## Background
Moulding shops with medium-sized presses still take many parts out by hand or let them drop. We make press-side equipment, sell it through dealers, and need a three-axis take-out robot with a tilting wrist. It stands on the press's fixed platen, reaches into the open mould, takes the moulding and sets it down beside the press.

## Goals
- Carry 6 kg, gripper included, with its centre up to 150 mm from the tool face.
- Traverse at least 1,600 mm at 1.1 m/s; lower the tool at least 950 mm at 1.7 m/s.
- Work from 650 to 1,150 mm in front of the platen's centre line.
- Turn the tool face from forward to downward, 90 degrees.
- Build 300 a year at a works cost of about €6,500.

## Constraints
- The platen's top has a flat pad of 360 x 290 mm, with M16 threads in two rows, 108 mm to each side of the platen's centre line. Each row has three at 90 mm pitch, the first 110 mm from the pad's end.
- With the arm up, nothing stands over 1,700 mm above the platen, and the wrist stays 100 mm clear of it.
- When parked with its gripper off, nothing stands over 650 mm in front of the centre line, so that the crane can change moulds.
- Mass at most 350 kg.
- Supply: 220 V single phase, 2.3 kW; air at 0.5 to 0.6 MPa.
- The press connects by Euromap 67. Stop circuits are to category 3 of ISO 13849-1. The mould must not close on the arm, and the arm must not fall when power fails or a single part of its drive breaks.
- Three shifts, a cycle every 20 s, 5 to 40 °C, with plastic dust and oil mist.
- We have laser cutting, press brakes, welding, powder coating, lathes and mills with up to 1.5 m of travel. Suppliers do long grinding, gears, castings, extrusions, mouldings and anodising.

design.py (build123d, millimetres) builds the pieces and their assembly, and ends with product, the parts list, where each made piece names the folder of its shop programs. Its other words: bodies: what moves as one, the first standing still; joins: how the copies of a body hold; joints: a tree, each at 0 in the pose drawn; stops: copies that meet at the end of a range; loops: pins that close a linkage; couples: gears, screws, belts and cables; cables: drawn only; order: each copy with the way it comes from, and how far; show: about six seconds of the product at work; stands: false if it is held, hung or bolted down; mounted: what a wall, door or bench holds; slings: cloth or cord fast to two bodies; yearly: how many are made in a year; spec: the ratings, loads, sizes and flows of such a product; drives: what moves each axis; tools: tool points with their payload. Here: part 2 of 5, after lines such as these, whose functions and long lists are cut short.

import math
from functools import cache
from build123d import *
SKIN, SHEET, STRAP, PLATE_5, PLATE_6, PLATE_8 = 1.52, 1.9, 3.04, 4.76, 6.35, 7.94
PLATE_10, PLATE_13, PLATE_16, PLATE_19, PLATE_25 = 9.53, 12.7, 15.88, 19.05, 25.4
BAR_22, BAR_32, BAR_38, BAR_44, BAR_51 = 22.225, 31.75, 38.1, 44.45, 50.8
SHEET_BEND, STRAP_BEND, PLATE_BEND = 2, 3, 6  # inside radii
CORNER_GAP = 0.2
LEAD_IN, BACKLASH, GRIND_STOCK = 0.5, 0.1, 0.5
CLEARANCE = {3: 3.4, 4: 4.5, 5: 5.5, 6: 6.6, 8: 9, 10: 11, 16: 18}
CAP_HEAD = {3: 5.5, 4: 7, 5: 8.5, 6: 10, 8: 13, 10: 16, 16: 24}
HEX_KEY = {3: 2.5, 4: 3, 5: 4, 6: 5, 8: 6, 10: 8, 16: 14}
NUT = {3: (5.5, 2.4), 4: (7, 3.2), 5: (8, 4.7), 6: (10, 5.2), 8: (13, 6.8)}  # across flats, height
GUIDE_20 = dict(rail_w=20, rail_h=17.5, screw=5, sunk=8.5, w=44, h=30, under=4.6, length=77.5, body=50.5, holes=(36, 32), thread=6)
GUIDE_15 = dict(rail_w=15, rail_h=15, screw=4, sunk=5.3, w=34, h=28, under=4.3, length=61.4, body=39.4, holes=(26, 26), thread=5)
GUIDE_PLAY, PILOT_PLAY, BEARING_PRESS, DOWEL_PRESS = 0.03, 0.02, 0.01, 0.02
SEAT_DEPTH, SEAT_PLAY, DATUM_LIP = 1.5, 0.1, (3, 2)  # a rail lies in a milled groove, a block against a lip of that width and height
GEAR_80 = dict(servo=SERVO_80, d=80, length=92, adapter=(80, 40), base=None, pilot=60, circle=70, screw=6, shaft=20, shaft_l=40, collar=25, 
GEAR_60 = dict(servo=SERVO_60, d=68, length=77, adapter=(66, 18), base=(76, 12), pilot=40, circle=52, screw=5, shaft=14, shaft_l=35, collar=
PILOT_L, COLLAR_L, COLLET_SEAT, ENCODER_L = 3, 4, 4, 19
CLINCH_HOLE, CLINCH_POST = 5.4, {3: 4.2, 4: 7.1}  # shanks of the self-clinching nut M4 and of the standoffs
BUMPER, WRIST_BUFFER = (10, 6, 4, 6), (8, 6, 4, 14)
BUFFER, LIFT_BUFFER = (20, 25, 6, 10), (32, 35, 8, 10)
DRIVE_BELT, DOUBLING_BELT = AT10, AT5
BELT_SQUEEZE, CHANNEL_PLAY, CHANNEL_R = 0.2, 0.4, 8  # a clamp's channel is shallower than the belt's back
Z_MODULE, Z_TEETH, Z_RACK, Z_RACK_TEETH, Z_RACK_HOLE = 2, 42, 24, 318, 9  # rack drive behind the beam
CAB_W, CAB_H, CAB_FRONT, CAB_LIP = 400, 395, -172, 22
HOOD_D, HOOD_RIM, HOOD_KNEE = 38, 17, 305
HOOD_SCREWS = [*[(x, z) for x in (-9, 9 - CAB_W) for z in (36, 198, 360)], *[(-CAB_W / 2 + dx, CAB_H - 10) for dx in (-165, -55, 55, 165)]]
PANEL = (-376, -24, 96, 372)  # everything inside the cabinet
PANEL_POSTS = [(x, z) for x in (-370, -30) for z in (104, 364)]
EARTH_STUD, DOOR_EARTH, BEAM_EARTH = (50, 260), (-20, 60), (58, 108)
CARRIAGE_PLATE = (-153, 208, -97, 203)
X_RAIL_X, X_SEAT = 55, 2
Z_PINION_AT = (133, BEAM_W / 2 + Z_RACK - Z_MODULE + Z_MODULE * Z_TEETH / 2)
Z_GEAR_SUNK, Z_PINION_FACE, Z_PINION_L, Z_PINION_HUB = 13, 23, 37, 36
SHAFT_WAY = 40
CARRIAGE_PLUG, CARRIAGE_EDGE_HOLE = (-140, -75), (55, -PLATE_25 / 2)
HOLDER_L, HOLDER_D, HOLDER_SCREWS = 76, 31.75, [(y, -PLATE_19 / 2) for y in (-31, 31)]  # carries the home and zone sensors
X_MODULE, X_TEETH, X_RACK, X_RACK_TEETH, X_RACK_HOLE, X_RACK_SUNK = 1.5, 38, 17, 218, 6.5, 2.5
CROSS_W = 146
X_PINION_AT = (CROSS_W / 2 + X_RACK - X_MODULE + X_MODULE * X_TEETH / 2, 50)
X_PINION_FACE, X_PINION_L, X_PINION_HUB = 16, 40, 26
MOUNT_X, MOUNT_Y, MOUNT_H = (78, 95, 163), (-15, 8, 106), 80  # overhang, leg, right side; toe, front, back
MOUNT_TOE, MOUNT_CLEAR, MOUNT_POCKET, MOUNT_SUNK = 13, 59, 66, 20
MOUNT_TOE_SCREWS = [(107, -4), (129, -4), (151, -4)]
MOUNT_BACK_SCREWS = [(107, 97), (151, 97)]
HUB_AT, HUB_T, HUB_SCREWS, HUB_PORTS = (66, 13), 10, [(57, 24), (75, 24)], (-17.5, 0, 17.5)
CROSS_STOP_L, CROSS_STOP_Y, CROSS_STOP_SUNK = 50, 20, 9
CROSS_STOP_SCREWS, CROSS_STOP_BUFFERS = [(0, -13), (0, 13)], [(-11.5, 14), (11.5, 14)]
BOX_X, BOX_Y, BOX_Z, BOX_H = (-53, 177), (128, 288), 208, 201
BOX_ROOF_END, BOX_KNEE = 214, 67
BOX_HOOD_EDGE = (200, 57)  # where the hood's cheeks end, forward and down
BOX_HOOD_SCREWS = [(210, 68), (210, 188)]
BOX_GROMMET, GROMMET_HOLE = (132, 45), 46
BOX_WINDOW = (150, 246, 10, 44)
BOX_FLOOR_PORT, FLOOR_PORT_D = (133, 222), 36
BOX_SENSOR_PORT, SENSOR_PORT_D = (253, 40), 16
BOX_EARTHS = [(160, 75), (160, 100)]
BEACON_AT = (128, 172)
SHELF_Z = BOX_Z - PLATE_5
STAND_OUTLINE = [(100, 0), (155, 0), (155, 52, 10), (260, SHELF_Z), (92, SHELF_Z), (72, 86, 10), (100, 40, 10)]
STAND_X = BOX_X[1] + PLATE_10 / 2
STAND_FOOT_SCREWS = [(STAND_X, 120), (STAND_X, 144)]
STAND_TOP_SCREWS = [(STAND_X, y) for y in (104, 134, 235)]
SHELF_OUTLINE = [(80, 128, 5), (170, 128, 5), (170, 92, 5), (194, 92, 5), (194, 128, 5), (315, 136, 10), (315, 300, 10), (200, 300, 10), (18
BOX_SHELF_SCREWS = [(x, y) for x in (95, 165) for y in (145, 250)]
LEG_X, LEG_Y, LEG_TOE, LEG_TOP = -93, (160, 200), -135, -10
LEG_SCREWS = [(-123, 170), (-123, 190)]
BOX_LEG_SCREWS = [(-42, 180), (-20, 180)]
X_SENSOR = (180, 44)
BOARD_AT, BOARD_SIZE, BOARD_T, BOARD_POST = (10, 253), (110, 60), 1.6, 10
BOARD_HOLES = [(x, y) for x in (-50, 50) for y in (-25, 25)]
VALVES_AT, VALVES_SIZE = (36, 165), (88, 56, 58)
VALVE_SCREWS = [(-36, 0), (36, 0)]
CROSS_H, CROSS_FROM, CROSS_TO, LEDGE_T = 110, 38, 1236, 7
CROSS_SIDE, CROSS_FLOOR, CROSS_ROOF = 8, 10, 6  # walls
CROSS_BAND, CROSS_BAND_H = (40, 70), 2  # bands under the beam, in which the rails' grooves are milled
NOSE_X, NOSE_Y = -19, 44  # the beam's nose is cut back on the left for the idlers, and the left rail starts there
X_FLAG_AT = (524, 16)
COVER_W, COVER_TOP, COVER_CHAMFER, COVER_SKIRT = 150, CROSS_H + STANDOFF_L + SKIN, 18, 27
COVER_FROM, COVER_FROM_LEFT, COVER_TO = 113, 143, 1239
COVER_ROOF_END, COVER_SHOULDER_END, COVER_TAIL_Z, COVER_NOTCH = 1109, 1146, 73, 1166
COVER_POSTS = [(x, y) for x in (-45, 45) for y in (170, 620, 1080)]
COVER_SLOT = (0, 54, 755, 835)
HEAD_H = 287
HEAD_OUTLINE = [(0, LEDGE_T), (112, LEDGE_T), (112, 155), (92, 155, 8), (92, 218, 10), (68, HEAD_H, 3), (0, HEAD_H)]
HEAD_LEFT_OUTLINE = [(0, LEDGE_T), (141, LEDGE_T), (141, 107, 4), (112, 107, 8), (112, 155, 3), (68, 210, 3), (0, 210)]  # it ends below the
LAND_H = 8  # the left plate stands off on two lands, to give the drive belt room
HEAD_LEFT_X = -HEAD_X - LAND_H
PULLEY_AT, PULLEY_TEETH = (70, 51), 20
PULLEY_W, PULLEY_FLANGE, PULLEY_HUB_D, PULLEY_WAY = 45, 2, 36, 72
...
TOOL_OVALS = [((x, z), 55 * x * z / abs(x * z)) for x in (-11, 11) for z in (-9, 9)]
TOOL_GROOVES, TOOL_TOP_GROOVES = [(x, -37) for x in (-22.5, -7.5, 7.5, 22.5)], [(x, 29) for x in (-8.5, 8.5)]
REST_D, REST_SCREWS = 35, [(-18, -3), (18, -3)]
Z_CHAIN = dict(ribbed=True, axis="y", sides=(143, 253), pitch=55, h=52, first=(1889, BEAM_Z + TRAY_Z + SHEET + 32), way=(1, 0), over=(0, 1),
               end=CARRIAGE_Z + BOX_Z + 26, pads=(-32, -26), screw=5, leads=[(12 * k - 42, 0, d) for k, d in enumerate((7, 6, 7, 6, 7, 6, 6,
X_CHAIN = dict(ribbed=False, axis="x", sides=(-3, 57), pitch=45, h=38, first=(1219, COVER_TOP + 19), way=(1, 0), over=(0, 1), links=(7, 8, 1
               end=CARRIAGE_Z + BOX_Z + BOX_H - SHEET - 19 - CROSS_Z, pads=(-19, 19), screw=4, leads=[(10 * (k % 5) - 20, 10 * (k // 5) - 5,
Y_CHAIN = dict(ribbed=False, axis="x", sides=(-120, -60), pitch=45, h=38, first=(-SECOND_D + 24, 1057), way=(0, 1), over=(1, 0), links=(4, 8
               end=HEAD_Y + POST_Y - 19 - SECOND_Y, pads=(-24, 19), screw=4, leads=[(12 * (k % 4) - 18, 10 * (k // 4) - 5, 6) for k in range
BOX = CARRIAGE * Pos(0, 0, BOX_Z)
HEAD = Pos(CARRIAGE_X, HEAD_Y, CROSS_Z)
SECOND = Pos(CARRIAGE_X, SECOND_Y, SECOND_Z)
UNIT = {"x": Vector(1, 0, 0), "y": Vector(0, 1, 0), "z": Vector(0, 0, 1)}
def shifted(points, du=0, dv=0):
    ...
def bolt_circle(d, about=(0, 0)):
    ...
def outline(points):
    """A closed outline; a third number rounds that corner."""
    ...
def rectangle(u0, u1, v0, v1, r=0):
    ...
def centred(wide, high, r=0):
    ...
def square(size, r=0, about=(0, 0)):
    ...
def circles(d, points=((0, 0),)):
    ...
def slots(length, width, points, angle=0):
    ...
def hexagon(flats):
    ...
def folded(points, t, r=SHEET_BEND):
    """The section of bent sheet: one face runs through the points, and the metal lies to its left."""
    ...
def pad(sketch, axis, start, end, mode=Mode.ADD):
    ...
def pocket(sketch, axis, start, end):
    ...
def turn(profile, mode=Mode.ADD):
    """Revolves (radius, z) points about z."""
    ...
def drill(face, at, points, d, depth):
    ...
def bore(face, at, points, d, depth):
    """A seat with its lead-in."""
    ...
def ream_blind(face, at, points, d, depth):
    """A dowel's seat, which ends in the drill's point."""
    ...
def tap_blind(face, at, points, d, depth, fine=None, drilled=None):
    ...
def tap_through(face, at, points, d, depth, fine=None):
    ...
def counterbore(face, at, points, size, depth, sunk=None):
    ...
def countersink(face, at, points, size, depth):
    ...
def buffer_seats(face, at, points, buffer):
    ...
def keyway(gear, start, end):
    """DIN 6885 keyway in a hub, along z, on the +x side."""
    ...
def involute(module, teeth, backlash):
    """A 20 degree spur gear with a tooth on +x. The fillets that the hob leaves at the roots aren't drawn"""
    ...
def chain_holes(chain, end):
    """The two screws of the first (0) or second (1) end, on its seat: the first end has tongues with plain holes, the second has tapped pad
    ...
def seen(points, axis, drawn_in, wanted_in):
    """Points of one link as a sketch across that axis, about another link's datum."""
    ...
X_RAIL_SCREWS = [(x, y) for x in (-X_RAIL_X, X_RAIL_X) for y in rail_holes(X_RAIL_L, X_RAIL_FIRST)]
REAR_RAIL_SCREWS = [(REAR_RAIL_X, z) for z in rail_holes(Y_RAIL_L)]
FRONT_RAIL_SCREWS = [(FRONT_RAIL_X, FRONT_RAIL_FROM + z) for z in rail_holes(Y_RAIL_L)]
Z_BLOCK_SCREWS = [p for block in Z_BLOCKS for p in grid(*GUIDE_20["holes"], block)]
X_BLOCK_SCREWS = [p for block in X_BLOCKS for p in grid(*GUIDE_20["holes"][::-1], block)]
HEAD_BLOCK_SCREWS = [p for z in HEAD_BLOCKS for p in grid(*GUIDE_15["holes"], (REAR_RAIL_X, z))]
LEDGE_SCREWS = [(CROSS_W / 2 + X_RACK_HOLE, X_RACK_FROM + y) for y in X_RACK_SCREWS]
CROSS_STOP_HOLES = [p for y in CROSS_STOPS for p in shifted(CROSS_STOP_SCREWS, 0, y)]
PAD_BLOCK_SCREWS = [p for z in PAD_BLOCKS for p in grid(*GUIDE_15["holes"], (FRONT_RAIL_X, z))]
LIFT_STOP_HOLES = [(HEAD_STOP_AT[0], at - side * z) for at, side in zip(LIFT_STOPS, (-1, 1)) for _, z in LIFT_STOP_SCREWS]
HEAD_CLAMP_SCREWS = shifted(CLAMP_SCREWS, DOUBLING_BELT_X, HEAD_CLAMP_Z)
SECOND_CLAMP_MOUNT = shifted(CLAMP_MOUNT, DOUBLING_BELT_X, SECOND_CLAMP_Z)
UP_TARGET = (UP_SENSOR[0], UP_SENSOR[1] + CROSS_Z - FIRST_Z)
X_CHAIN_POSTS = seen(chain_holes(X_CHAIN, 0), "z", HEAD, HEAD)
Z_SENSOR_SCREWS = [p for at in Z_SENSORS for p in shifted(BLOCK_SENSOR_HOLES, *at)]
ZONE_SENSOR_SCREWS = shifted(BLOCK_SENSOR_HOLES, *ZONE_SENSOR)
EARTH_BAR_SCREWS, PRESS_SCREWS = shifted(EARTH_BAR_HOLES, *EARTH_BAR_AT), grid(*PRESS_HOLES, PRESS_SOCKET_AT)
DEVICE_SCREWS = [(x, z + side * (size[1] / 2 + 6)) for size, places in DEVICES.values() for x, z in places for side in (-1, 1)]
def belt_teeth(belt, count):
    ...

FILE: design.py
def make_cabinet_hood():
    """The door: a raised hood with a sloping brow, which draws its air from below. Its datum is on the cabinet's front."""
    fold, left, right, brow = SKIN + SHEET_BEND + 0.5, HOOD_RIM - CAB_W, -HOOD_RIM, CAB_H - CAB_LIP + 2
    slope = lambda y: (y, HOOD_KNEE + (brow - HOOD_KNEE) * (y + HOOD_D) / (HOOD_D - SKIN))
    with BuildPart() as hood:
        pad(folded([(-SKIN, CAB_H), (-SKIN, brow), (-HOOD_D, HOOD_KNEE), (-HOOD_D, 0), (-SKIN, 0)], SKIN), "x", left + fold, right - fold)
        pad(folded([slope(-fold - 1), slope(fold - HOOD_D)], SKIN), "x", left + SKIN + CORNER_GAP, right - SKIN - CORNER_GAP)
        pad(rectangle(-CAB_W, 0, brow + 3, CAB_H, 2), "y", -SKIN, 0)
        pad(folded([(-CAB_W, -SKIN), (left, -SKIN), (left, -HOOD_D), (right, -HOOD_D), (right, -SKIN), (0, -SKIN)], SKIN), "z", fold, HOOD_KNEE - 2)
        for rim in ([(-CAB_W, -SKIN), (left, -SKIN), (left, -fold - 1)], [(right, -fold - 1), (right, -SKIN), (0, -SKIN)]):
            pad(folded(rim, SKIN), "z", HOOD_KNEE - 2, slope(-fold - 1)[1])
        for x in (left, right - SKIN):
            pad(outline([(fold - HOOD_D, HOOD_KNEE - 2), (-fold - 1, HOOD_KNEE - 2), slope(-fold - 1), slope(fold - HOOD_D)]), "x", x, x + SKIN)
        drill("-y", -SKIN, HOOD_SCREWS, CLEARANCE[4], SKIN)
        drill("-x", left, [DOOR_EARTH], CLEARANCE[4], SKIN)
        pocket(slots(50, 6, [(-CAB_W / 2 + 58 * k, y) for k in (-2.5, -1.5, -0.5, 0.5, 1.5, 2.5) for y in (-23, -11)]), "z", 0, SKIN)
    return hood.part


def make_mounting_panel():
    with BuildPart() as panel:
        pad(rectangle(*PANEL, 4), "y", -SHEET, 0)
        drill("+y", 0, PANEL_POSTS, CLEARANCE[4], SHEET)
        drill("+y", 0, DEVICE_SCREWS + EARTH_BAR_SCREWS, CLINCH_HOLE, SHEET)
    return panel.part


# ================================================================ carriage
def gearbox_seat(gear, face, at, centre, thickness, way):
    """The recess for a gearbox's pilot, the way for its shaft, and its four screws from the far side."""
    side = 1 if face[0] == "+" else -1
    bore(face, at, [centre], gear["pilot"] + PILOT_PLAY, PILOT_L + 0.5)
    drill(face, at, [centre], way, thickness)
    counterbore(("-" if side > 0 else "+") + face[1], at - side * thickness, bolt_circle(gear["circle"], centre), gear["screw"], thickness)


def make_carriage_plate():
    left, right, front, back = CARRIAGE_PLATE
    with BuildPart() as plate:
        pad(rectangle(left, right, front, back), "z", -PLATE_25, 0)
        for x in (-X_RAIL_X, X_RAIL_X):  # seats of the crosswise blocks
            pocket(rectangle(x - GUIDE_20["w"] / 2 - 0.1, x + GUIDE_20["w"] / 2 + 0.1, front, back), "z", -X_SEAT, 0)
        counterbore("+z", 0, Z_BLOCK_SCREWS, 5, PLATE_25)
        counterbore("-z", -PLATE_25, X_BLOCK_SCREWS, 5, PLATE_25, sunk=8.5)
        drill("+z", 0, [Z_PINION_AT], GEAR_80["d"] + 1, Z_GEAR_SUNK)
        gearbox_seat(GEAR_80, "+z", -Z_GEAR_SUNK, Z_PINION_AT, PLATE_25 - Z_GEAR_SUNK, SHAFT_WAY)
        counterbore("-z", -PLATE_25, STAND_FOOT_SCREWS, 5, PLATE_25)
        tap_blind("+z", 0, MOUNT_TOE_SCREWS + MOUNT_BACK_SCREWS + LEG_SCREWS, 6, 15)
        tap_blind("+z", 0, shifted(CROSS_STOP_SCREWS, 0, CROSS_STOP_Y), 8, 16)
        tap_blind("+z", 0, [CARRIAGE_PLUG], 10, 15)  # for the transport lock
        tap_blind("+x", right, HOLDER_SCREWS, 5, 11)
        tap_blind("-x", left, ZONE_SENSOR_SCREWS, 3, 9.5)
        tap_blind("-y", front, [CARRIAGE_EDGE_HOLE], 4, 8)
    return plate.part


def make_sensor_holder():
    with BuildPart() as holder:
        pad(rectangle(0, HOLDER_D, -PLATE_19, 0), "y", -HOLDER_L / 2, HOLDER_L / 2)
        drill("+x", HOLDER_D, HOLDER_SCREWS, CLEARANCE[5], HOLDER_D)
        tap_blind("+x", HOLDER_D, Z_SENSOR_SCREWS, 3, 9.5)
    return holder.part


def make_drive_mount():
    (nose, leg, side), (toe, front, back), (x, y) = MOUNT_X, MOUNT_Y, X_PINION_AT
    with BuildPart() as mount:
        pad(rectangle(leg, side, toe, back), "z", 0, MOUNT_TOE)
        pad(outline([(leg, 0), (side, 0), (side, MOUNT_H), (nose, MOUNT_H), (nose, MOUNT_CLEAR), (leg, MOUNT_CLEAR)]), "y", front, back)
        pocket(slots(2 * MOUNT_POCKET, MOUNT_POCKET, [(x - MOUNT_POCKET / 2, y)]), "z", 0, MOUNT_CLEAR)
        gearbox_seat(GEAR_60, "+z", MOUNT_H, X_PINION_AT, MOUNT_H - MOUNT_CLEAR, 30)
        drill("+z", MOUNT_TOE, MOUNT_TOE_SCREWS, CLEARANCE[6], MOUNT_TOE)
        counterbore("+z", MOUNT_H, MOUNT_BACK_SCREWS, 6, MOUNT_H, sunk=MOUNT_SUNK)
        tap_blind("+x", side, HUB_SCREWS, 4, 8)
    return mount.part


def pinion(gear, module, teeth, face, length, hub):
    with BuildPart() as wheel:
        pad(involute(module, teeth, BACKLASH), "z", 0, face)
        turn([(0, face), (hub / 2, face), (hub / 2, length - LEAD_IN), (hub / 2 - LEAD_IN, length), (0, length)])
        bore("+z", length, [(0, 0)], gear["shaft"], length)
        keyway(gear, 0, length)
    return wheel.part


def make_z_pinion():
    return pinion(GEAR_80, Z_MODULE, Z_TEETH, Z_PINION_FACE, Z_PINION_L, Z_PINION_HUB)


def make_x_pinion():
    return pinion(GEAR_60, X_MODULE, X_TEETH, X_PINION_FACE, X_PINION_L, X_PINION_HUB)


@cache
def make_cross_stop():
    with BuildPart() as stop:
        pad(rectangle(-BAR_44 / 2, BAR_44 / 2, 0, PLATE_25), "y", -CROSS_STOP_L / 2, CROSS_STOP_L / 2)
        counterbore("+z", PLATE_25, CROSS_STOP_SCREWS, 8, PLATE_25, sunk=CROSS_STOP_SUNK)
        buffer_seats("+y", CROSS_STOP_L / 2, CROSS_STOP_BUFFERS, BUFFER)
    return stop.part


def make_box_stand():
    with BuildPart() as stand:
        pad(outline(STAND_OUTLINE), "x", -PLATE_10 / 2, PLATE_10 / 2)
        tap_blind("-z", 0, shifted(STAND_FOOT_SCREWS, -STAND_X), 5, 12)
        tap_blind("+z", SHELF_Z, shifted(STAND_TOP_SCREWS, -STAND_X), 5, 13)
    return stand.part


def make_box_leg():
    with BuildPart() as leg:
        pad(folded([(LEG_TOE, 0), (LEG_X + PLATE_5, 0), (LEG_X + PLATE_5, SHELF_Z), (LEG_TOP, SHELF_Z)], PLATE_5, PLATE_BEND), "y", *LEG_Y)
        drill("-z", 0, LEG_SCREWS, CLEARANCE[6], PLATE_5)
        drill("+z", BOX_Z, BOX_LEG_SCREWS, 5.5, PLATE_5)
        tap_through("-x", LEG_X, [X_SENSOR], 8, PLATE_5, fine=1)
    return leg.part


def make_chain_shelf():
    with BuildPart() as shelf:
        pad(outline(SHELF_OUTLINE), "z", -PLATE_5, 0)
        drill("+z", 0, STAND_TOP_SCREWS + BOX_SHELF_SCREWS + seen(chain_holes(Z_CHAIN, 1), "z", Pos(), BOX), CLEARANCE[5], PLATE_5)
        drill("+z", 0, [BOX_FLOOR_PORT], FLOOR_PORT_D, PLATE_5)
    return shelf.part


def make_carriage_box():
    (left, right), (front, back), fold = BOX_X, BOX_Y, SHEET + SHEET_BEND + 0.5
    with BuildPart() as box:
        pad(folded([(left, front + 20), (left, front), (right, front), (right, front + 20)], SHEET), "z", fold, BOX_H - fold)
        pad(folded([(front + 20, BOX_H), (front, BOX_H), (front, 0), (front + 20, 0)], SHEET), "x", left + fold, right - fold)
        for x in (left, right - SHEET):
            pad(outline([(front + fold + 1, 0), (back, 0), (back, BOX_KNEE), (BOX_ROOF_END, BOX_H), (front + fold + 1, BOX_H)]), "x", x, x + SHEET)
        pad(rectangle(left + SHEET + CORNER_GAP, right - SHEET - CORNER_GAP, front + fold + 1, back), "z", 0, SHEET)
        pad(rectangle(left + SHEET + CORNER_GAP, right - SHEET - CORNER_GAP, front + fold + 1, BOX_ROOF_END), "z", BOX_H - SHEET, BOX_H)
        drill("-y", front, [BOX_GROMMET], GROMMET_HOLE, SHEET)
        pocket(rectangle(*BOX_WINDOW, 5), "x", right - SHEET, right)
        drill("+x", right, BOX_HOOD_SCREWS, CLINCH_HOLE, SHEET)
        drill("-x", left, BOX_HOOD_SCREWS, CLINCH_HOLE, SHEET)
        drill("+z", BOX_H, [BEACON_AT], 16.5, SHEET)
        drill("+z", BOX_H, seen(chain_holes(X_CHAIN, 1), "z", HEAD, BOX), CLEARANCE[4], SHEET)
        drill("-z", 0, BOX_SHELF_SCREWS + BOX_LEG_SCREWS, CLINCH_HOLE, SHEET)
        drill("-z", 0, shifted(BOARD_HOLES, *BOARD_AT), CLINCH_POST[3], SHEET)
        drill("-z", 0, shifted(VALVE_SCREWS, *VALVES_AT), CLEARANCE[4], SHEET)
        drill("-z", 0, [BOX_FLOOR_PORT], FLOOR_PORT_D, SHEET)
        drill("-x", left, [BOX_SENSOR_PORT], SENSOR_PORT_D, SHEET)
        drill("-x", left, BOX_EARTHS, CLEARANCE[4], SHEET)
    return box.part


def make_box_hood():
    (left, right), stand_off = BOX_X, SKIN + SHEET_BEND + 0.2
    down = (Vector(BOX_Y[1], BOX_KNEE) - Vector(BOX_ROOF_END, BOX_H)).normalized()
    out = Vector(-down.Y, down.X)
    top = Vector(BOX_ROOF_END, BOX_H) + out * stand_off
    length = (BOX_Y[1] + stand_off - top.X) / down.X
    on_slope = lambda along, inward=0: tuple(top + down * along - out * inward)[:2]
    slope = Plane((0, top.X, top.Y), x_dir=(1, 0, 0), z_dir=(0, down.X, down.Y))
    with BuildPart() as hood:
        extrude(slope * folded([(left - SKIN, 8), (left - SKIN, 0), (right + SKIN, 0), (right + SKIN, 8)], SKIN), amount=length - 4)
        pad(folded([(BOX_Y[1] + stand_off, 0), on_slope(length), on_slope(length - 20)], SKIN), "x", left + SHEET_BEND + 0.5, right - SHEET_BEND - 0.5)
        high, low = on_slope(0, 8), on_slope(length - 4, 8)
        for x in (left - SKIN, right):
            pad(outline([high, low, (low[0], BOX_HOOD_EDGE[1], 3), (*BOX_HOOD_EDGE, 3), (BOX_HOOD_EDGE[0], high[1], 3)]), "x", x, x + SKIN)
        drill("+x", right + SKIN, BOX_HOOD_SCREWS, CLEARANCE[4], SKIN)
        drill("-x", left - SKIN, BOX_HOOD_SCREWS, CLEARANCE[4], SKIN)
        extrude(slope * rectangle(X_CHAIN["sides"][0] - 4, X_CHAIN["sides"][1] + 4, -1, 3), amount=54, mode=Mode.SUBTRACT)  # for the crosswise chain
    return hood.part


def make_io_board():
    with BuildPart() as board:
        pad(rectangle(-BOARD_SIZE[0] / 2, BOARD_SIZE[0] / 2, -BOARD_SIZE[1] / 2, BOARD_SIZE[1] / 2), "z", 0, BOARD_T)
        drill("+z", BOARD_T, BOARD_HOLES, 3.2, BOARD_T)
    return board.part


# ================================================================ crosswise beam and head
def cross_section():
    half, inner, (near, far) = CROSS_W / 2, CROSS_W / 2 - CROSS_SIDE, CROSS_BAND
    bands = [p for start, end in ((-far, -near), (near, far)) for p in ((start, 0), (start, -CROSS_BAND_H), (end, -CROSS_BAND_H), (end, 0))]
    return (outline([(-half, 0, 1), *bands, (half + X_RACK, 0, 1), (half + X_RACK, LEDGE_T, 1), (half, LEDGE_T), (half, CROSS_H, 2), (-half, CROSS_H, 2)]),
            rectangle(-inner, inner, CROSS_FLOOR, CROSS_H - CROSS_ROOF, 3))


def rail_groove(guide, x, start, end):
    half = (guide["rail_w"] + SEAT_PLAY) / 2
    return rectangle(x - half, x + half, start, end)


def make_cross_beam():
    half, (outside, inside), end = CROSS_W / 2, cross_section(), CROSS_TO + CROSS_BAND_H
    with BuildPart() as beam:
        pad(outside, "y", CROSS_FROM, end)
        pocket(inside, "y", CROSS_FROM, end)
        pocket(outline([(end, -CROSS_BAND_H), (end, CROSS_H), (CROSS_TO - CROSS_H, CROSS_H)]), "x", -CROSS_W, CROSS_W)
        for x in (-X_RAIL_X, X_RAIL_X):
            pocket(rail_groove(GUIDE_20, x, CROSS_FROM, end), "z", -CROSS_BAND_H, 0)
        pocket(slots(2 * PULLEY_WAY, PULLEY_WAY, [(PULLEY_AT[0] - PULLEY_WAY / 2, PULLEY_AT[1])]), "x", -half, CROSS_SIDE - half)  # for the pulley and its belt
        pocket(rectangle(-half, NOSE_X, CROSS_FROM, NOSE_Y), "z", -CROSS_BAND_H, CROSS_H)
        tap_through("-z", 0, X_RAIL_SCREWS, 5, CROSS_FLOOR)
        tap_through("-z", 0, LEDGE_SCREWS, 5, LEDGE_T)
        tap_through("-z", 0, CROSS_STOP_HOLES, 8, CROSS_FLOOR)
        tap_through("+z", CROSS_H, COVER_POSTS + X_CHAIN_POSTS, 4, CROSS_ROOF)
        tap_through("+x", half, HEAD_BOLTS, 6, CROSS_SIDE)
        tap_through("-x", -half, HEAD_LEFT_BOLTS, 6, CROSS_SIDE)
        tap_through("-x", -half, [(X_FLAG_AT[0] + dy, X_FLAG_AT[1]) for dy in TARGET_SCREWS], 4, CROSS_SIDE)
        drill("+x", half, [WINDOW_AT], WINDOW_D, CROSS_SIDE)
    return beam.part

def tail_height(y):
    return COVER_TOP + (COVER_TAIL_Z - COVER_TOP) * (y - COVER_ROOF_END) / (COVER_TO - COVER_ROOF_END)


def make_cross_cover():
    half, roof, shoulder, facet = COVER_W / 2, COVER_W / 2 - COVER_CHAMFER, COVER_TOP - COVER_CHAMFER, COVER_CHAMFER * math.sqrt(2)
    taper = [(-3, COVER_ROOF_END), (2.5, COVER_ROOF_END), (facet - 2.5, COVER_SHOULDER_END), (facet + 2, COVER_SHOULDER_END), (facet + 2, COVER_TO), (-3, COVER_TO)]
    skirt_top = tail_height(COVER_SHOULDER_END + 10)
    with BuildPart() as cover:
        pad(folded([(half, COVER_SKIRT), (half, shoulder), (roof, COVER_TOP), (-roof, COVER_TOP), (-half, shoulder), (-half, COVER_SKIRT)], SKIN), "y", COVER_FROM, COVER_TO)
        pad(rectangle(COVER_NOTCH, COVER_TO, LEDGE_T + 1, COVER_SKIRT), "x", half, half - SKIN)  # the left skirt stays above the home sensor
        for side in (-1, 1):
            chamfer_face = Plane((side * roof, 0, COVER_TOP), x_dir=(1, 0, -side), z_dir=(side, 0, 1))
            extrude(chamfer_face * outline([(side * s, y) for s, y in taper]), amount=4, both=True, mode=Mode.SUBTRACT)
        pocket(rectangle(-roof, roof, COVER_ROOF_END, COVER_TO), "z", shoulder, COVER_TOP)
        pocket(outline([(COVER_SHOULDER_END, COVER_TOP), (COVER_SHOULDER_END, skirt_top), (COVER_SHOULDER_END + 10, skirt_top), (COVER_TO, COVER_TAIL_Z), (COVER_TO, COVER_TOP)]), "x", -half, half)
        pocket(rectangle(COVER_FROM, COVER_FROM_LEFT, 0, COVER_TOP - COVER_CHAMFER - 2), "x", -half, SKIN - half)  # clears the left head plate
        drill("+z", COVER_TOP, COVER_POSTS + X_CHAIN_POSTS, CLEARANCE[4], SKIN)
        pocket(rectangle(*COVER_SLOT, 6), "z", COVER_TOP - SKIN, COVER_TOP)
    return cover.part


def make_cover_tail():
    half, roof, start = COVER_W / 2 - SKIN, COVER_W / 2 - COVER_CHAMFER - 2, COVER_ROOF_END + 1
    down = Vector(0, COVER_TO - COVER_ROOF_END, COVER_TAIL_Z - COVER_TOP).normalized()
    slope = Plane((0, start, tail_height(start)), x_dir=(1, 0, 0), z_dir=UNIT["x"].cross(down))
    with BuildPart() as tail:
        pad(folded([(COVER_TO, LEDGE_T + 1), (COVER_TO, COVER_TAIL_Z), (start, tail_height(start))], SKIN), "x", -half, half)
        for side in (-1, 1):
            extrude(slope * outline([(side * roof, 0), (side * half, 0), (side * half, 45)]), amount=3, both=True, mode=Mode.SUBTRACT)
    return tail.part


def make_right_head_plate():
    with BuildPart() as plate:
        pad(outline(HEAD_OUTLINE), "x", 0, PLATE_13)
        drill("+x", PLATE_13, [WINDOW_AT], WINDOW_D, PLATE_13)
        counterbore("+x", PLATE_13, HEAD_BOLTS + IDLER_SCREWS + WEB_SCREWS, 6, PLATE_13)
        drill("+x", PLATE_13, [HEAD_EARTH], CLEARANCE[6], PLATE_13)
        tap_through("+x", PLATE_13, HEAD_SMALL_HOLES, 5, PLATE_13)
        tap_blind("-y", 0, shifted(BAR_TO_PLATE, -CROSS_W / 2), 5, 13)
        ream_blind("-y", 0, shifted(BAR_DOWELS, -CROSS_W / 2), BAR_DOWEL_D - DOWEL_PRESS, 13)
    return plate.part


def make_left_head_plate():
    """It carries the gearbox, and takes the idlers' pull in two reamed seats; one land bears on the beam, one on the web."""
    (back, top, r), (y, z), way = HEAD_LEFT_OUTLINE[2], PULLEY_AT, PULLEY_WAY / 2
    with BuildPart() as plate:
        pad(outline(HEAD_LEFT_OUTLINE), "x", -PLATE_13, 0)
        pad(outline([(NOSE_Y, LEDGE_T), (back, LEDGE_T), (back, top, r), (NOSE_Y, top), (NOSE_Y, z + way), (y + way, z + way, 8), (y + way, z - way, 8), (NOSE_Y, z - way)]), "x", 0, LAND_H)
        pad(rectangle(0, PLATE_16, WEB_FROM, HEAD_LEFT_OUTLINE[-1][1]), "x", 0, LAND_H)
        gearbox_seat(GEAR_80, "-x", -PLATE_13, PULLEY_AT, PLATE_13, SHAFT_WAY)
        counterbore("-x", -PLATE_13, HEAD_LEFT_BOLTS + WEB_LEFT_SCREWS, 6, PLATE_13 + LAND_H)
        drill("-x", -PLATE_13, IDLERS, IDLER_SEAT, PLATE_13)
        drill("-x", -PLATE_13, [HEAD_PORT], HEAD_PORT_D, PLATE_13)
        tap_through("-x", -PLATE_13, GUARD_SCREWS, 5, PLATE_13)
    return plate.part


def make_head_web():
    half = CROSS_W / 2
    with BuildPart() as web:
        pad(rectangle(-half, half, WEB_FROM, HEAD_H), "y", 0, PLATE_16)
        tap_blind("+x", half, WEB_SCREWS, 6, 14)
        tap_blind("-x", -half, WEB_LEFT_SCREWS, 6, 14)
        tap_through("-y", 0, BAR_TO_WEB + POST_SCREWS, 5, PLATE_16)
        tap_through("-y", 0, [UP_SENSOR], 8, PLATE_16, fine=1)
        drill("-y", 0, HEAD_CLAMP_SCREWS, CLEARANCE[4], PLATE_16)
        drill("-y", 0, shifted(HEAD_STOP_SCREWS, *HEAD_STOP_AT), CLEARANCE[8], PLATE_16)
        tap_blind("+z", HEAD_H, [WEB_EYE], 8, 16)  # for the lifting sling's third leg
    return web.part


def make_head_stop():
    with BuildPart() as stop:
        pad(rectangle(-BAR_32 / 2, BAR_32 / 2, -BAR_38, 0), "z", -HEAD_STOP_L / 2, HEAD_STOP_L / 2)
        tap_blind("+y", 0, HEAD_STOP_SCREWS, 8, 17)
    return stop.part


def make_head_clamp():
    """Backs the doubling belt; the screws of its belt plate come through the web."""
    with BuildPart() as clamp:
        pad(centred(CLAMP_W, CLAMP_H), "y", 0, CLAMP_D)
        drill("+y", CLAMP_D, CLAMP_SCREWS, CLEARANCE[4], CLAMP_D)
    return clamp.part


def make_block_bar():
    (left, right, bottom, top), (lip, high) = BAR_OUTLINE, DATUM_LIP
    with BuildPart() as bar:
        pad(rectangle(*BAR_OUTLINE), "y", -BAR_T, 0)
        pad(rectangle(right - lip, right, bottom, top), "y", -BAR_T - high, -BAR_T)
        counterbore("+y", 0, HEAD_BLOCK_SCREWS, 4, BAR_T, sunk=BAR_T - BLOCK_GRIP)
        counterbore("-y", -BAR_T, BAR_TO_PLATE + BAR_TO_WEB, 5, BAR_T, sunk=BAR_SUNK)
        bore("+y", 0, BAR_DOWELS, BAR_DOWEL_D + PILOT_PLAY, BAR_T)
    return bar.part


def clip_groove(at):
    r, (groove, _, thick) = BEARING_6902[0] / 2, ROLLER_CLIP
    return [(r, at), (groove / 2, at), (groove / 2, at + thick + 0.05), (r, at + thick + 0.05)]


IDLER_SHAFT_L, IDLER_SHOULDER = CROSS_W + LAND_H + PLATE_13 - 1, CROSS_W / 2 - DRIVE_BELT_X - IDLER_L / 2


def idler_shaft_profile():
    r, collar, bar, seat, end = BEARING_6902[0] / 2, PIN_COLLAR_D / 2, IDLER_SHAFT_D / 2, IDLER_SHOULDER, IDLER_SHAFT_L
    return [(0, 0), (bar - LEAD_IN, 0), (bar, LEAD_IN), (bar, seat - PIN_COLLAR_L), (collar, seat - PIN_COLLAR_L), (collar, seat), (r, seat),
            *clip_groove(seat + IDLER_L + 0.1), (r, end - LEAD_IN), (r - LEAD_IN, end), (0, end)]


@cache
def make_idler_shaft():
    with BuildPart() as shaft:
        turn(idler_shaft_profile())
        tap_blind("-z", 0, [(IDLER_OFFSET, 0)], 6, 14)
    return shaft.part


def bearing_seats(length):
    bore("-z", 0, [(0, 0)], ROLLER_SEAT, BEARING_6902[2])
    bore("+z", length, [(0, 0)], ROLLER_SEAT, BEARING_6902[2])


@cache
def make_idler():
    with BuildPart() as idler:
        turn([(ROLLER_WAY / 2, 0), (IDLER_D / 2, 0), (IDLER_D / 2, IDLER_L), (ROLLER_WAY / 2, IDLER_L)])
        bearing_seats(IDLER_L)
    return idler.part


def roller_pin_profile():
    r, stub, end = BEARING_6902[0] / 2, PIN_STUB_D / 2, PIN_COLLAR_L + ROLLER_L + 4.5
    return [(0, -9), (stub - LEAD_IN, -9), (stub, LEAD_IN - 9), (stub, 0), (PIN_COLLAR_D / 2, 0), (PIN_COLLAR_D / 2, PIN_COLLAR_L), (r, PIN_COLLAR_L), *clip_groove(PIN_COLLAR_L + ROLLER_L + 0.1), (r, end - LEAD_IN), (r - LEAD_IN, end), (0, end)]


@cache
def make_roller_pin():
    with BuildPart() as pin:
        turn(roller_pin_profile())
        tap_blind("-z", -9, [(0, 0)], 5, 12)
    return pin.part


@cache
def make_roller():
    r, rim = ROLLER_D / 2, ROLLER_D / 2 + ROLLER_FLANGE
    with BuildPart() as roller:
        turn([(ROLLER_WAY / 2, 0), (rim, 0), (rim, ROLLER_FLANGE), (r, ROLLER_FLANGE), (r, ROLLER_L - ROLLER_FLANGE), (rim, ROLLER_L - ROLLER_FLANGE), (rim, ROLLER_L), (ROLLER_WAY / 2, ROLLER_L)])
        bearing_seats(ROLLER_L)
    return roller.part


def make_chain_post():
    (tip, crank, foot), back = POST_X, POST_Y + STRAP
    with BuildPart() as post:
        pad(folded([(tip, POST_Y), (crank, POST_Y), (crank, PLATE_16), (foot, PLATE_16)], STRAP, STRAP_BEND), "z", *POST_Z)
        drill("+y", PLATE_16 + STRAP, POST_SCREWS, CLEARANCE[5], STRAP)
        drill("+y", back, seen(chain_holes(Y_CHAIN, 1), "y", SECOND, HEAD), CLEARANCE[4], STRAP)
    return post.part


def make_motor_guard():
    (front, back), (bottom, top), fold = GUARD_Y, (GUARD_Z[0], GUARD_Z[1] - SKIN), STRAP + STRAP_BEND + 0.5
    left, right = GUARD_X + SKIN, HEAD_LEFT_X
    with BuildPart() as guard:
        pad(outline([(left + fold, bottom + fold), (right - fold, bottom + fold), (right - fold, top - fold), (left + fold, top - fold, GUARD_R - SKIN - fold)]), "y", front, front + STRAP)
        pad(folded([(front, bottom + 20), (front, bottom), (back, bottom)], STRAP, STRAP_BEND), "x", left + fold, right - fold)
        pad(folded([(right - 20, front), (right, front), (right, PULLEY_AT[0] - GEAR_80["d"] / 2 - 1)], STRAP, STRAP_BEND), "z", bottom + fold, top - fold)
        pad(folded([(front + 27, top), (front, top), (front, top - 20)], STRAP, STRAP_BEND), "x", GUARD_X + GUARD_R + 2, right - fold)
        pad(folded([(left, front + 27), (left, front), (left + 20, front)], STRAP, STRAP_BEND), "z", GUARD_SKIRT, GUARD_Z[1] - GUARD_R - 2)
        drill("+x", right, GUARD_SCREWS, CLEARANCE[5], STRAP)
        drill("+z", top, GUARD_TOP_SCREWS, CLINCH_HOLE, STRAP)
        drill("-x", left, [GUARD_SIDE_SCREW], CLINCH_HOLE, STRAP)
        drill("-y", front, GUARD_SMALL_HOLES, CLEARANCE[5], STRAP)
        drill("-y", front, [GUARD_PIN_HOLE], CLEARANCE[3], STRAP)
        drill("-y", front, GUARD_PORTS, GUARD_PORT_D, STRAP)
    return guard.part


def make_guard_cover():
    with BuildPart() as cover:
        pad(folded([(HEAD_LEFT_X - 1, GUARD_Z[1]), (GUARD_X, GUARD_Z[1]), (GUARD_X, GUARD_SKIRT)], SKIN, GUARD_R - SKIN), "y", GUARD_Y[0] - 3, GUARD_Y[1])
        drill("+z", GUARD_Z[1], GUARD_TOP_SCREWS, CLEARANCE[4], SKIN)
        drill("-x", GUARD_X, [GUARD_SIDE_SCREW], CLEARANCE[4], SKIN)
    return cover.part


# ================================================================ telescope
def stage_section(sides, depth):
    return rectangle(*sides, -depth, 0, 2), rectangle(sides[0] + STAGE_SIDE, sides[1] - STAGE_SIDE, STAGE_FACE - depth, -STAGE_FACE, 2)


def make_first_stage():
    outside, inside = stage_section(FIRST_X, FIRST_D)
    with BuildPart() as stage:
        pad(outside, "z", 0, FIRST_L)
        pocket(inside, "z", 0, FIRST_L)
        pocket(rail_groove(GUIDE_15, REAR_RAIL_X, 0, FIRST_L), "y", -SEAT_DEPTH, 0)
        pocket(outline([(PAD_SEAT_X, 0), (FIRST_X[1], 0), (FIRST_X[1], PAD_SEAT_TOP), (PAD_SEAT_X, PAD_SEAT_TOP, PAD_SEAT_R)]), "y", -FIRST_D, SEAT_DEPTH - FIRST_D)
        tap_through("+y", -SEAT_DEPTH, REAR_RAIL_SCREWS, 4, STAGE_FACE - SEAT_DEPTH)
        tap_through("+y", 0, [(UP_TARGET[0], UP_TARGET[1] + dz) for dz in TARGET_SCREWS], 4, STAGE_FACE)
        tap_through("+y", 0, LIFT_STOP_HOLES, 8, STAGE_FACE)
        tap_through("-y", SEAT_DEPTH - FIRST_D, PAD_SCREWS, 5, STAGE_FACE - SEAT_DEPTH)
        tap_blind("-z", 0, CAP_SCREWS, 5, 14)
        tap_blind("+z", FIRST_L, CAP_SCREWS, 5, 14)
    return stage.part


def stage_cap(ear, anchor_screws):
    """Covers the section and the rail's end; an ear at the rear left carries the drive belt's anchor."""
    (left, right), (tip, root), (front, back) = FIRST_X, CAP_EAR_X, ear
    pad(outline([(left, -FIRST_D, 2), (right, -FIRST_D, 2), (right, CAP_LIP, 2), (9, CAP_LIP, 3), (9, 0, 7), (root, 0, 7), (root, back, 2), (tip, back, 2), (tip, front, 5), (left, -40, 10)]), "z", 0, PLATE_13)
    drill("+z", PLATE_13, CAP_SCREWS + BRACKET_SCREWS, CLEARANCE[5], PLATE_13)
    drill("+z", PLATE_13, shifted(anchor_screws, DRIVE_BELT_X, ANCHOR_Y), CLEARANCE[6], PLATE_13)


def make_lower_cap():
    with BuildPart() as cap:
        stage_cap(CAP_EARS[0], ANCHOR_SCREWS)
    return cap.part


def make_upper_cap():
    with BuildPart() as cap:
        stage_cap(CAP_EARS[1], TENSION_SCREWS)
        tap_through("+z", PLATE_13, CAP_JACKS, 5, PLATE_13)
    return cap.part


@cache
def make_cap_shim():
    """Slides in from the side, past the cap's screws and jacks."""
    with BuildPart() as shim:
        pad(rectangle(*FIRST_X, -STAGE_FACE, 0, 1), "z", 0, CAP_SHIM)
        pocket(slots(2 * STAGE_FACE, CLEARANCE[5], [(x, CLEARANCE[5] / 2 - STAGE_WALLS - STAGE_FACE) for x, _ in (*CAP_SCREWS[::2], CAP_JACKS[0])], 90), "z", 0, CAP_SHIM)
    return shim.part


@cache
def make_roller_bracket():
    front, back, top = ROLLER_Y[0] - BRACKET_R, ROLLER_Y[1] + BRACKET_R, ROLLER_Z + BRACKET_R
    with BuildPart() as bracket:
        pad(outline([(front, 0), (back, 0), (back, top + BRACKET_WAIST, BRACKET_R), ((front + back) / 2, top - BRACKET_WAIST, BRACKET_R), (front, top + BRACKET_WAIST, BRACKET_R)]), "x", -PLATE_10 / 2, PLATE_10 / 2)
        drill("+x", PLATE_10 / 2, [(y, ROLLER_Z) for y in ROLLER_Y], PIN_STUB_D + PILOT_PLAY, PLATE_10)
        tap_blind("-z", 0, shifted(BRACKET_SCREWS, -BRACKET_X), 5, 14)
    return bracket.part


def belt_channel(face, belt, belt_w, teeth, start, end, r=0):
    """Takes the belt's back, with a groove for each tooth; it is shallower than the back, which the clamp squeezes."""
    (wide, deep), half, bed = belt["groove"], (belt_w + CHANNEL_PLAY) / 2, face - belt["back"] + BELT_SQUEEZE
    pocket(outline([(-half, start), (half, start), (half, end, r), (-half, end, r)]), "y", bed, face)
    pocket(slots(2 * half + wide, wide, belt_teeth(belt, teeth)), "y", bed - deep, face)


def make_belt_anchor():
    """The drive belt's lower end: the belt pulls it against the lower cap."""
    with BuildPart() as anchor:
        pad(centred(ANCHOR_W, ANCHOR_L), "y", 0, ANCHOR_D)
        pad(rectangle(-ANCHOR_FOOT, 0, ANCHOR_SEAT - ANCHOR_FOOT, ANCHOR_SEAT), "x", -ANCHOR_W / 2, ANCHOR_W / 2)
        belt_channel(ANCHOR_D, DRIVE_BELT, DRIVE_BELT_W, DRIVE_GRIP, -ANCHOR_L / 2, ANCHOR_L / 2)
        tap_blind("+y", ANCHOR_D, ANCHOR_PLATE_SCREWS, 4, 13)
        tap_blind("+z", ANCHOR_SEAT, ANCHOR_SCREWS, 6, 14)
    return anchor.part


def make_belt_tensioner():
    """The drive belt's upper end: it hangs from the upper cap on two screws."""
    neck = ANCHOR_L / 2 + CHANNEL_R
    with BuildPart() as tensioner:
        pad(outline([(0, -ANCHOR_L / 2), (ANCHOR_D, -ANCHOR_L / 2), (ANCHOR_D, neck), (TENSION_HEAD, neck), (TENSION_HEAD, TENSION_TOP), (0, TENSION_TOP)]), "x", -ANCHOR_W / 2, ANCHOR_W / 2)
        belt_channel(ANCHOR_D, DRIVE_BELT, DRIVE_BELT_W, DRIVE_GRIP, -ANCHOR_L / 2, neck, CHANNEL_R)
        tap_blind("+y", ANCHOR_D, ANCHOR_PLATE_SCREWS, 4, 13)
        tap_blind("+z", TENSION_TOP, TENSION_SCREWS, 6, 23)
    return tensioner.part


@cache
def make_anchor_plate():
    with BuildPart() as plate:
        pad(centred(ANCHOR_W, ANCHOR_L, 2), "y", 0, PLATE_5)
        drill("+y", PLATE_5, ANCHOR_PLATE_SCREWS, CLEARANCE[4], PLATE_5)
    return plate.part


def make_belt_clamp():
    """Backs the doubling belt on the second stage; its arm is what the catch takes."""
    with BuildPart() as clamp:
        pad(rectangle(-CLAMP_W / 2, CLAMP_ARM, -CLAMP_H / 2, CLAMP_H / 2), "y", 0, CLAMP_D)
        counterbore("-y", 0, CLAMP_SCREWS, 4, CLAMP_D, sunk=CLAMP_SCREW_SUNK)
        counterbore("+y", CLAMP_D, CLAMP_MOUNT, 5, CLAMP_D, sunk=CLAMP_SUNK)
    return clamp.part


@cache
def make_belt_plate():
    """Takes the doubling belt's teeth."""
    with BuildPart() as plate:
        pad(centred(CLAMP_W, CLAMP_H), "y", 0, PLATE_8)
        belt_channel(PLATE_8, DOUBLING_BELT, DOUBLING_BELT_W, DOUBLING_GRIP, -CLAMP_H / 2, CLAMP_H / 2)
        tap_through("+y", PLATE_8, CLAMP_SCREWS, 4, PLATE_8)
    return plate.part


def make_block_pad():
    (left, right, bottom, top), (lip, high) = PAD_OUTLINE, DATUM_LIP
    with BuildPart() as plate:
        pad(rectangle(*PAD_OUTLINE), "y", 0, PAD_T)
        pad(rectangle(right - lip, right, bottom, top), "y", -high, 0)
        counterbore("+y", PAD_T, PAD_BLOCK_SCREWS, 4, PAD_T)
        counterbore("-y", 0, PAD_SCREWS, 5, PAD_T)
        tap_through("-y", 0, shifted(CATCH_SCREWS, CATCH_X, CATCH_TOP), 8, PAD_T)
    return plate.part


def make_catch():
    with BuildPart() as catch:
        pad(rectangle(-BAR_51 / 2, BAR_51 / 2, -BAR_22, 0), "z", -CATCH_L, 0)
        counterbore("-y", -BAR_22, CATCH_SCREWS, 8, BAR_22, sunk=CATCH_SUNK)
        buffer_seats("+z", 0, CATCH_BUFFERS, BUFFER)
    return catch.part


@cache
def make_lift_stop():
    with BuildPart() as stop:
        pad(rectangle(-BAR_32 / 2, BAR_32 / 2, 0, BAR_38), "z", -LIFT_STOP_L, 0)
        counterbore("+y", BAR_38, LIFT_STOP_SCREWS, 8, BAR_38, sunk=LIFT_STOP_SUNK)
        buffer_seats("+z", 0, [(0, LIFT_STOP_PAD)], LIFT_BUFFER)
    return stop.part


@cache
def make_sensor_target():
    with BuildPart() as target:
        pad(rectangle(-TARGET_L / 2, TARGET_L / 2, -TARGET_W / 2, TARGET_W / 2, 2), "z", 0, STRAP)
        countersink("+z", STRAP, [(x, 0) for x in TARGET_SCREWS], 4, STRAP)
    return target.part


def make_second_stage():
    (outside, inside), (left, right), middle = stage_section(SECOND_X, SECOND_D), SECOND_X, SECOND_MID[1]
    with BuildPart() as stage:
        pad(outside, "z", 0, SECOND_L)
        pocket(inside, "z", 0, SECOND_L)
        pocket(rail_groove(GUIDE_15, FRONT_RAIL_X, 0, SECOND_L), "y", -SEAT_DEPTH, 0)
        tap_through("+y", -SEAT_DEPTH, FRONT_RAIL_SCREWS, 4, STAGE_FACE - SEAT_DEPTH)
        tap_through("+y", 0, SECOND_CLAMP_MOUNT, 5, STAGE_FACE)
        drill("+y", 0, [STAGE_SENSOR], STAGE_NUT_SEAT, STAGE_NUT_SUNK)
        tap_through("+y", -STAGE_NUT_SUNK, [STAGE_SENSOR], 8, STAGE_FACE - STAGE_NUT_SUNK, fine=1)
        drill("+y", 0, [WRIST_HOSE_PORT], 20, STAGE_FACE)
        tap_through("-y", -SECOND_D, WING_SCREWS, 5, STAGE_FACE)
        tap_through("-y", -SECOND_D, SPARE_HOLES, 6, STAGE_FACE)  # for the user's fittings
        countersink("-y", -SECOND_D, WRIST_SCREWS, 5, STAGE_FACE)
        tap_blind("+z", SECOND_L, LID_SCREWS, 4, 10)
        drill("-x", left, [(middle, HOSE_INLET)], HOSE_INLET_D, STAGE_SIDE)
        drill("-x", left, [(middle, WRIST_HOSE_PORT[1])], 9, STAGE_SIDE)
        drill("+x", right, [(middle, z) for z in (*AIR_ROWS, JUNCTION_PORT_Z)], 13, STAGE_SIDE)
        tap_through("+x", right, MANIFOLD_SCREWS + JUNCTION_SCREWS, 4, STAGE_SIDE)
    return stage.part


def make_stage_lid():
    with BuildPart() as lid:
        pad(stage_section(SECOND_X, SECOND_D)[0], "z", 0, SHEET)
        drill("+z", SHEET, LID_SCREWS, CLEARANCE[4], SHEET)
    return lid.part


def make_chain_wing():
    with BuildPart() as wing:
        pad(outline(WING_OUTLINE), "y", -PLATE_6, 0)
        drill("+y", 0, WING_SMALL_WINDOWS, 38, PLATE_6)
        drill("+y", 0, WING_LARGE_WINDOWS, 41, PLATE_6)
        pocket(rectangle(*WING_SLOT), "y", -PLATE_6, 0)
        drill("+y", 0, WING_SCREWS, CLEARANCE[5], PLATE_6)
        drill("+y", 0, seen(chain_holes(Y_CHAIN, 0), "y", SECOND, SECOND), CLEARANCE[4], PLATE_6)
    return wing.part


def make_air_manifold():
    """Five circuits, each with an inlet from inside the stage and two outlets; a cross drilling joins them."""
    middle, half = SECOND_MID[1], MANIFOLD_W / 2
    with BuildPart() as manifold:
        pad(rectangle(middle - half, middle + half, *MANIFOLD_Z, 2), "x", 0, MANIFOLD_T)
        tap_blind("+x", MANIFOLD_T, [(middle + dy, z) for z in AIR_ROWS for dy in (-AIR_SPREAD, AIR_SPREAD)], 10, 9, fine=1, drilled=22)
        tap_blind("-x", 0, [(middle, z) for z in AIR_ROWS], 5, 7, drilled=MANIFOLD_T / 2)
        tap_blind("+y", middle + half, [(MANIFOLD_T / 2, z) for z in AIR_ROWS], 5, 7, drilled=half + AIR_SPREAD)
        counterbore("+x", MANIFOLD_T, MANIFOLD_SCREWS, 4, MANIFOLD_T)
    return manifold.part


# ================================================================ wrist
def make_wrist_base():
    (left, right), (middle, _), inset, pivot = SECOND_X, SECOND_MID, STAGE_SIDE + SPIGOT_PLAY, PIVOT_Y - SECOND_Y
    front, back, half = STAGE_FACE - SECOND_D, -STAGE_FACE - SPIGOT_PLAY, SPIGOT_W / 2
    flank = [(right - inset - middle, front, 2), (right - inset - middle, front + SPIGOT_FRONT), (half, front + SPIGOT_FRONT, 5), (half, back, 2)]
    with BuildPart() as base:
        pad(rectangle(left - 3, right + 3, -SECOND_D - 3, 0, 2), "z", -PLATE_13, 0)
        pad(outline([(middle + side * u, *rest) for side in (1, -1) for u, *rest in flank[::side]]), "z", 0, SPIGOT_L)
        pocket(Pos(middle, pivot + EYE[0]) * centred(*EYE_SLOT, 5), "z", -PLATE_13, SPIGOT_L)
        drill("+x", middle + half, [(pivot + EYE[0], PIVOT_Z + EYE[1] - SECOND_Z)], PIVOT_D - DOWEL_PRESS, SPIGOT_W)
        tap_blind("-y", front, WRIST_SCREWS, 5, 7.5)
        counterbore("+z", 0, shifted(WRIST_CHEEK_SCREWS, middle, pivot), 4, PLATE_13)
    return base.part


def make_cylinder_eye():
    """Takes the cylinder's four mounting screws. Its datum is on its pin."""
    with BuildPart() as eye:
        pad(square(CYLINDER_W, 3), "z", -EYE_NECK, PLATE_8 - EYE_NECK)
        pad(centred(*EYE_TONGUE, 1), "z", PLATE_8 - EYE_NECK, EYE_TONGUE[1] / 2)
        drill("+x", EYE_TONGUE[0] / 2, [(0, 0)], BUSH_D - DOWEL_PRESS, EYE_TONGUE[0])
        tap_through("-z", -EYE_NECK, CYLINDER_BOLTS, 5, PLATE_8)
    return eye.part

@cache
def make_wrist_cheek():
    with BuildPart() as cheek:
        pad(outline(WRIST_CHEEK_OUTLINE), "x", -PLATE_8 / 2, PLATE_8 / 2)
        drill("+x", PLATE_8 / 2, [(0, 0)], PIVOT_D, PLATE_8)
        drill("+x", PLATE_8 / 2, BRIDGE_SCREWS, CLEARANCE[4], PLATE_8)
        tap_blind("+z", WRIST_TOP, [(0, y) for _, y in WRIST_CHEEK_SCREWS[:2]], 4, 13)
        tap_blind("-z", FLAP_BACK, [(0, FLIP_STOPS[0][1])], 4, 13)
    return cheek.part


def make_wrist_bridge():
    """Ties the cheeks, and carries the buffers that stop the flap upright."""
    half, (front, back, bottom, _) = WRIST_W / 2, BRIDGE
    with BuildPart() as bridge:
        pad(rectangle(*BRIDGE), "x", -half, half)
        pocket(rectangle(front, front + WRIST_BUFFER[1], bottom, BRIDGE_REBATE), "x", -half, half)
        tap_through("-y", front + WRIST_BUFFER[1], UPRIGHT_STOPS, 4, back - front - WRIST_BUFFER[1])
        tap_blind("+x", half, BRIDGE_SCREWS, 4, 10)
        tap_blind("-x", -half, BRIDGE_SCREWS, 4, 10)
    return bridge.part


def make_flap():
    half = FLAP_W / 2
    with BuildPart() as flap:
        pad(outline(FLAP_OUTLINE), "x", -half, half)
        pocket(rectangle(-FLAP_SLOT / 2, FLAP_SLOT / 2, FLAP_BACK, 40), "z", FLAP_FOOT, 40)
        for side in (-1, 1):  # only the crank's lugs reach further back
            pocket(rectangle(FLAP_DEPTH, 40, FLAP_FOOT, 40), "x", side * CRANK_W / 2, side * half)
        drill("+x", half, [(0, 0)], BUSH_D - DOWEL_PRESS, FLAP_W)
        drill("+x", CRANK_W / 2, [CRANK], PIVOT_D - DOWEL_PRESS, CRANK_W)
        tap_blind("-y", FLAP_FACE, TOOL_SCREWS[::2], 4, 6.2)
        tap_through("-y", FLAP_FACE, TOOL_SCREWS[1::2], 4, FLAP_BACK - FLAP_FACE)
        tap_blind("-z", FLAP_FOOT, REST_SCREWS, 4, 8)
    return flap.part


def make_tool_plate():
    with BuildPart() as plate:
        pad(rectangle(-TOOL_W / 2, TOOL_W / 2, *TOOL_Z, 2), "y", -PLATE_10, 0)
        counterbore("-y", -PLATE_10, TOOL_SCREWS, 4, PLATE_10)
        tap_through("-y", -PLATE_10, TOOL_THREADS, 5, PLATE_10)  # the user's tool is screwed on here
        for centre, angle in TOOL_OVALS:
            pocket(slots(16, 9, [centre], angle), "y", -PLATE_10, 0)
        pocket(slots(20, 9, TOOL_GROOVES + TOOL_TOP_GROOVES, 90), "y", -PLATE_10, 4 - PLATE_10)
    return plate.part


def make_tool_rest():
    with BuildPart() as rest:
        pad(rectangle(-TOOL_W / 2, TOOL_W / 2, FLAP_FACE, FLAP_FACE + REST_D, 1), "z", -PLATE_6, 0)
        countersink("-z", -PLATE_6, REST_SCREWS, 4, PLATE_6)
    return rest.part


def make_wrist_link():
    """The eye on the piston rod's end. Its datum is on the crank pin."""
    half = LINK_W / 2
    with BuildPart() as link:
        pad(outline([(-half, LINK_L), (-half, -half, half - 1), (half, -half, half - 1), (half, LINK_L)]), "x", -LINK_T / 2, LINK_T / 2)
        drill("+x", LINK_T / 2, [(0, 0)], PIVOT_D + LINK_PLAY, LINK_T)
        tap_blind("+z", LINK_L, [(0, 0)], 8, LINK_THREAD + 2)
    return link.part


PIVOT_GRIP, PIVOT_CLIP = WRIST_W + 2 * PLATE_8 + 0.1, (6, 12, 0.7)  # DIN 6799: groove, outside, thickness


def pivot_pin_profile():
    r, (groove, _, thick), end = PIVOT_D / 2 - 0.015, PIVOT_CLIP, PIVOT_GRIP + 3
    return [(0, -3), (6, -3), (7, -2), (7, 0), (r, 0), (r, PIVOT_GRIP), (groove / 2, PIVOT_GRIP), (groove / 2, PIVOT_GRIP + thick + 0.1), (r, PIVOT_GRIP + thick + 0.1), (r, end - LEAD_IN), (r - LEAD_IN, end), (0, end)]


def make_pivot_pin():
    with BuildPart() as pin:
        turn(pivot_pin_profile())
    return pin.part


# ================================================================ bought parts
def size_of(standard):
    """("ISO4762", 5, 16) from "ISO4762 M5x16"."""
    kind, size = standard.split()
    return kind, *map(int, size[1:].split("x"))


@cache
def make_screw(standard):
    kind, d, length = size_of(standard)
    r, tip = d / 2, min(0.12 * d, 0.6)
    head, top, key = {
        "ISO4762": ([(r, 0), (CAP_HEAD[d] / 2, 0), (CAP_HEAD[d] / 2, 0.9 * d), (0.45 * CAP_HEAD[d], d)], d, HEX_KEY[d]),
        "ISO7380": ([(r, 0), (0.95 * d, 0), (0.95 * d, 0.08 * d), (0.85 * d, 0.24 * d), (0.45 * d, 0.55 * d)], 0.55 * d, 0.62 * d),
        "ISO10642": ([(r, -0.62 * d), (1.12 * d, 0)], 0, 0.62 * d),
        "ISO4026": ([(r, 0)], 0, d / 2),
        "ISO4017": ([(r, 0)], 0, None),
    }[kind]
    with BuildPart() as screw:
        turn([(0, -length), (r - tip, -length), (r, tip - length), *head, (0, top)])
        if key:
            pocket(hexagon(key), "z", top - (0.55 if kind == "ISO4762" else 0.4) * d, top)
        else:
            pad(hexagon(NUT[d][0]), "z", 0, 0.7 * d)
    return screw.part


@cache
def make_nut(d, flats=None, height=None):
    with BuildPart() as nut:
        pad(hexagon(flats or NUT[d][0]), "z", 0, height or NUT[d][1])
        pocket(circles(d), "z", 0, height or NUT[d][1])
    return nut.part


@cache
def make_ring(bore_d, outside, length):
    with BuildPart() as ring:
        turn([(bore_d / 2, 0), (outside / 2, 0), (outside / 2, length), (bore_d / 2, length)])
    return ring.part


def make_inner_ring(bearing):
    return make_ring(bearing[0], bearing[3], bearing[2])


def make_outer_ring(bearing):
    return make_ring(bearing[3] + 0.6, bearing[1], bearing[2])


@cache
def make_dowel(d, length):
    with BuildPart() as dowel:
        turn([(0, 0), (d / 2 - 0.6, 0), (d / 2, 0.6), (d / 2, length - 0.6), (d / 2 - 0.6, length), (0, length)])
    return dowel.part


@cache
def make_clip(groove, outside, thick):
    with BuildPart() as clip:
        pad(circles(outside), "z", 0, thick)
        pocket(circles(groove), "z", 0, thick)
        pocket(rectangle(0, outside, -0.42 * groove, 0.42 * groove), "z", 0, thick)
    return clip.part


@cache
def make_standoff(d, length, stud):
    with BuildPart() as standoff:
        pad(hexagon(NUT[d][0]), "z", 0, length)
        pad(circles(d), "z", -stud, 0)
        drill("+z", length, [(0, 0)], d, min(length - 1.5, 12))
    return standoff.part


@cache
def make_clinch_nut():
    with BuildPart() as nut:
        turn([(2, -0.9), (CLINCH_HOLE / 2, -0.9), (CLINCH_HOLE / 2, 0), (3.95, 0), (3.95, 2), (2, 2)])
    return nut.part


@cache
def make_bumper(d, length, thread, stud):
    with BuildPart() as bumper:
        turn([(0, -stud), (thread / 2, -stud), (thread / 2, 0), (d / 2, 0), (d / 2, length, min(d / 5, 3)), (0, length)])
    return bumper.part
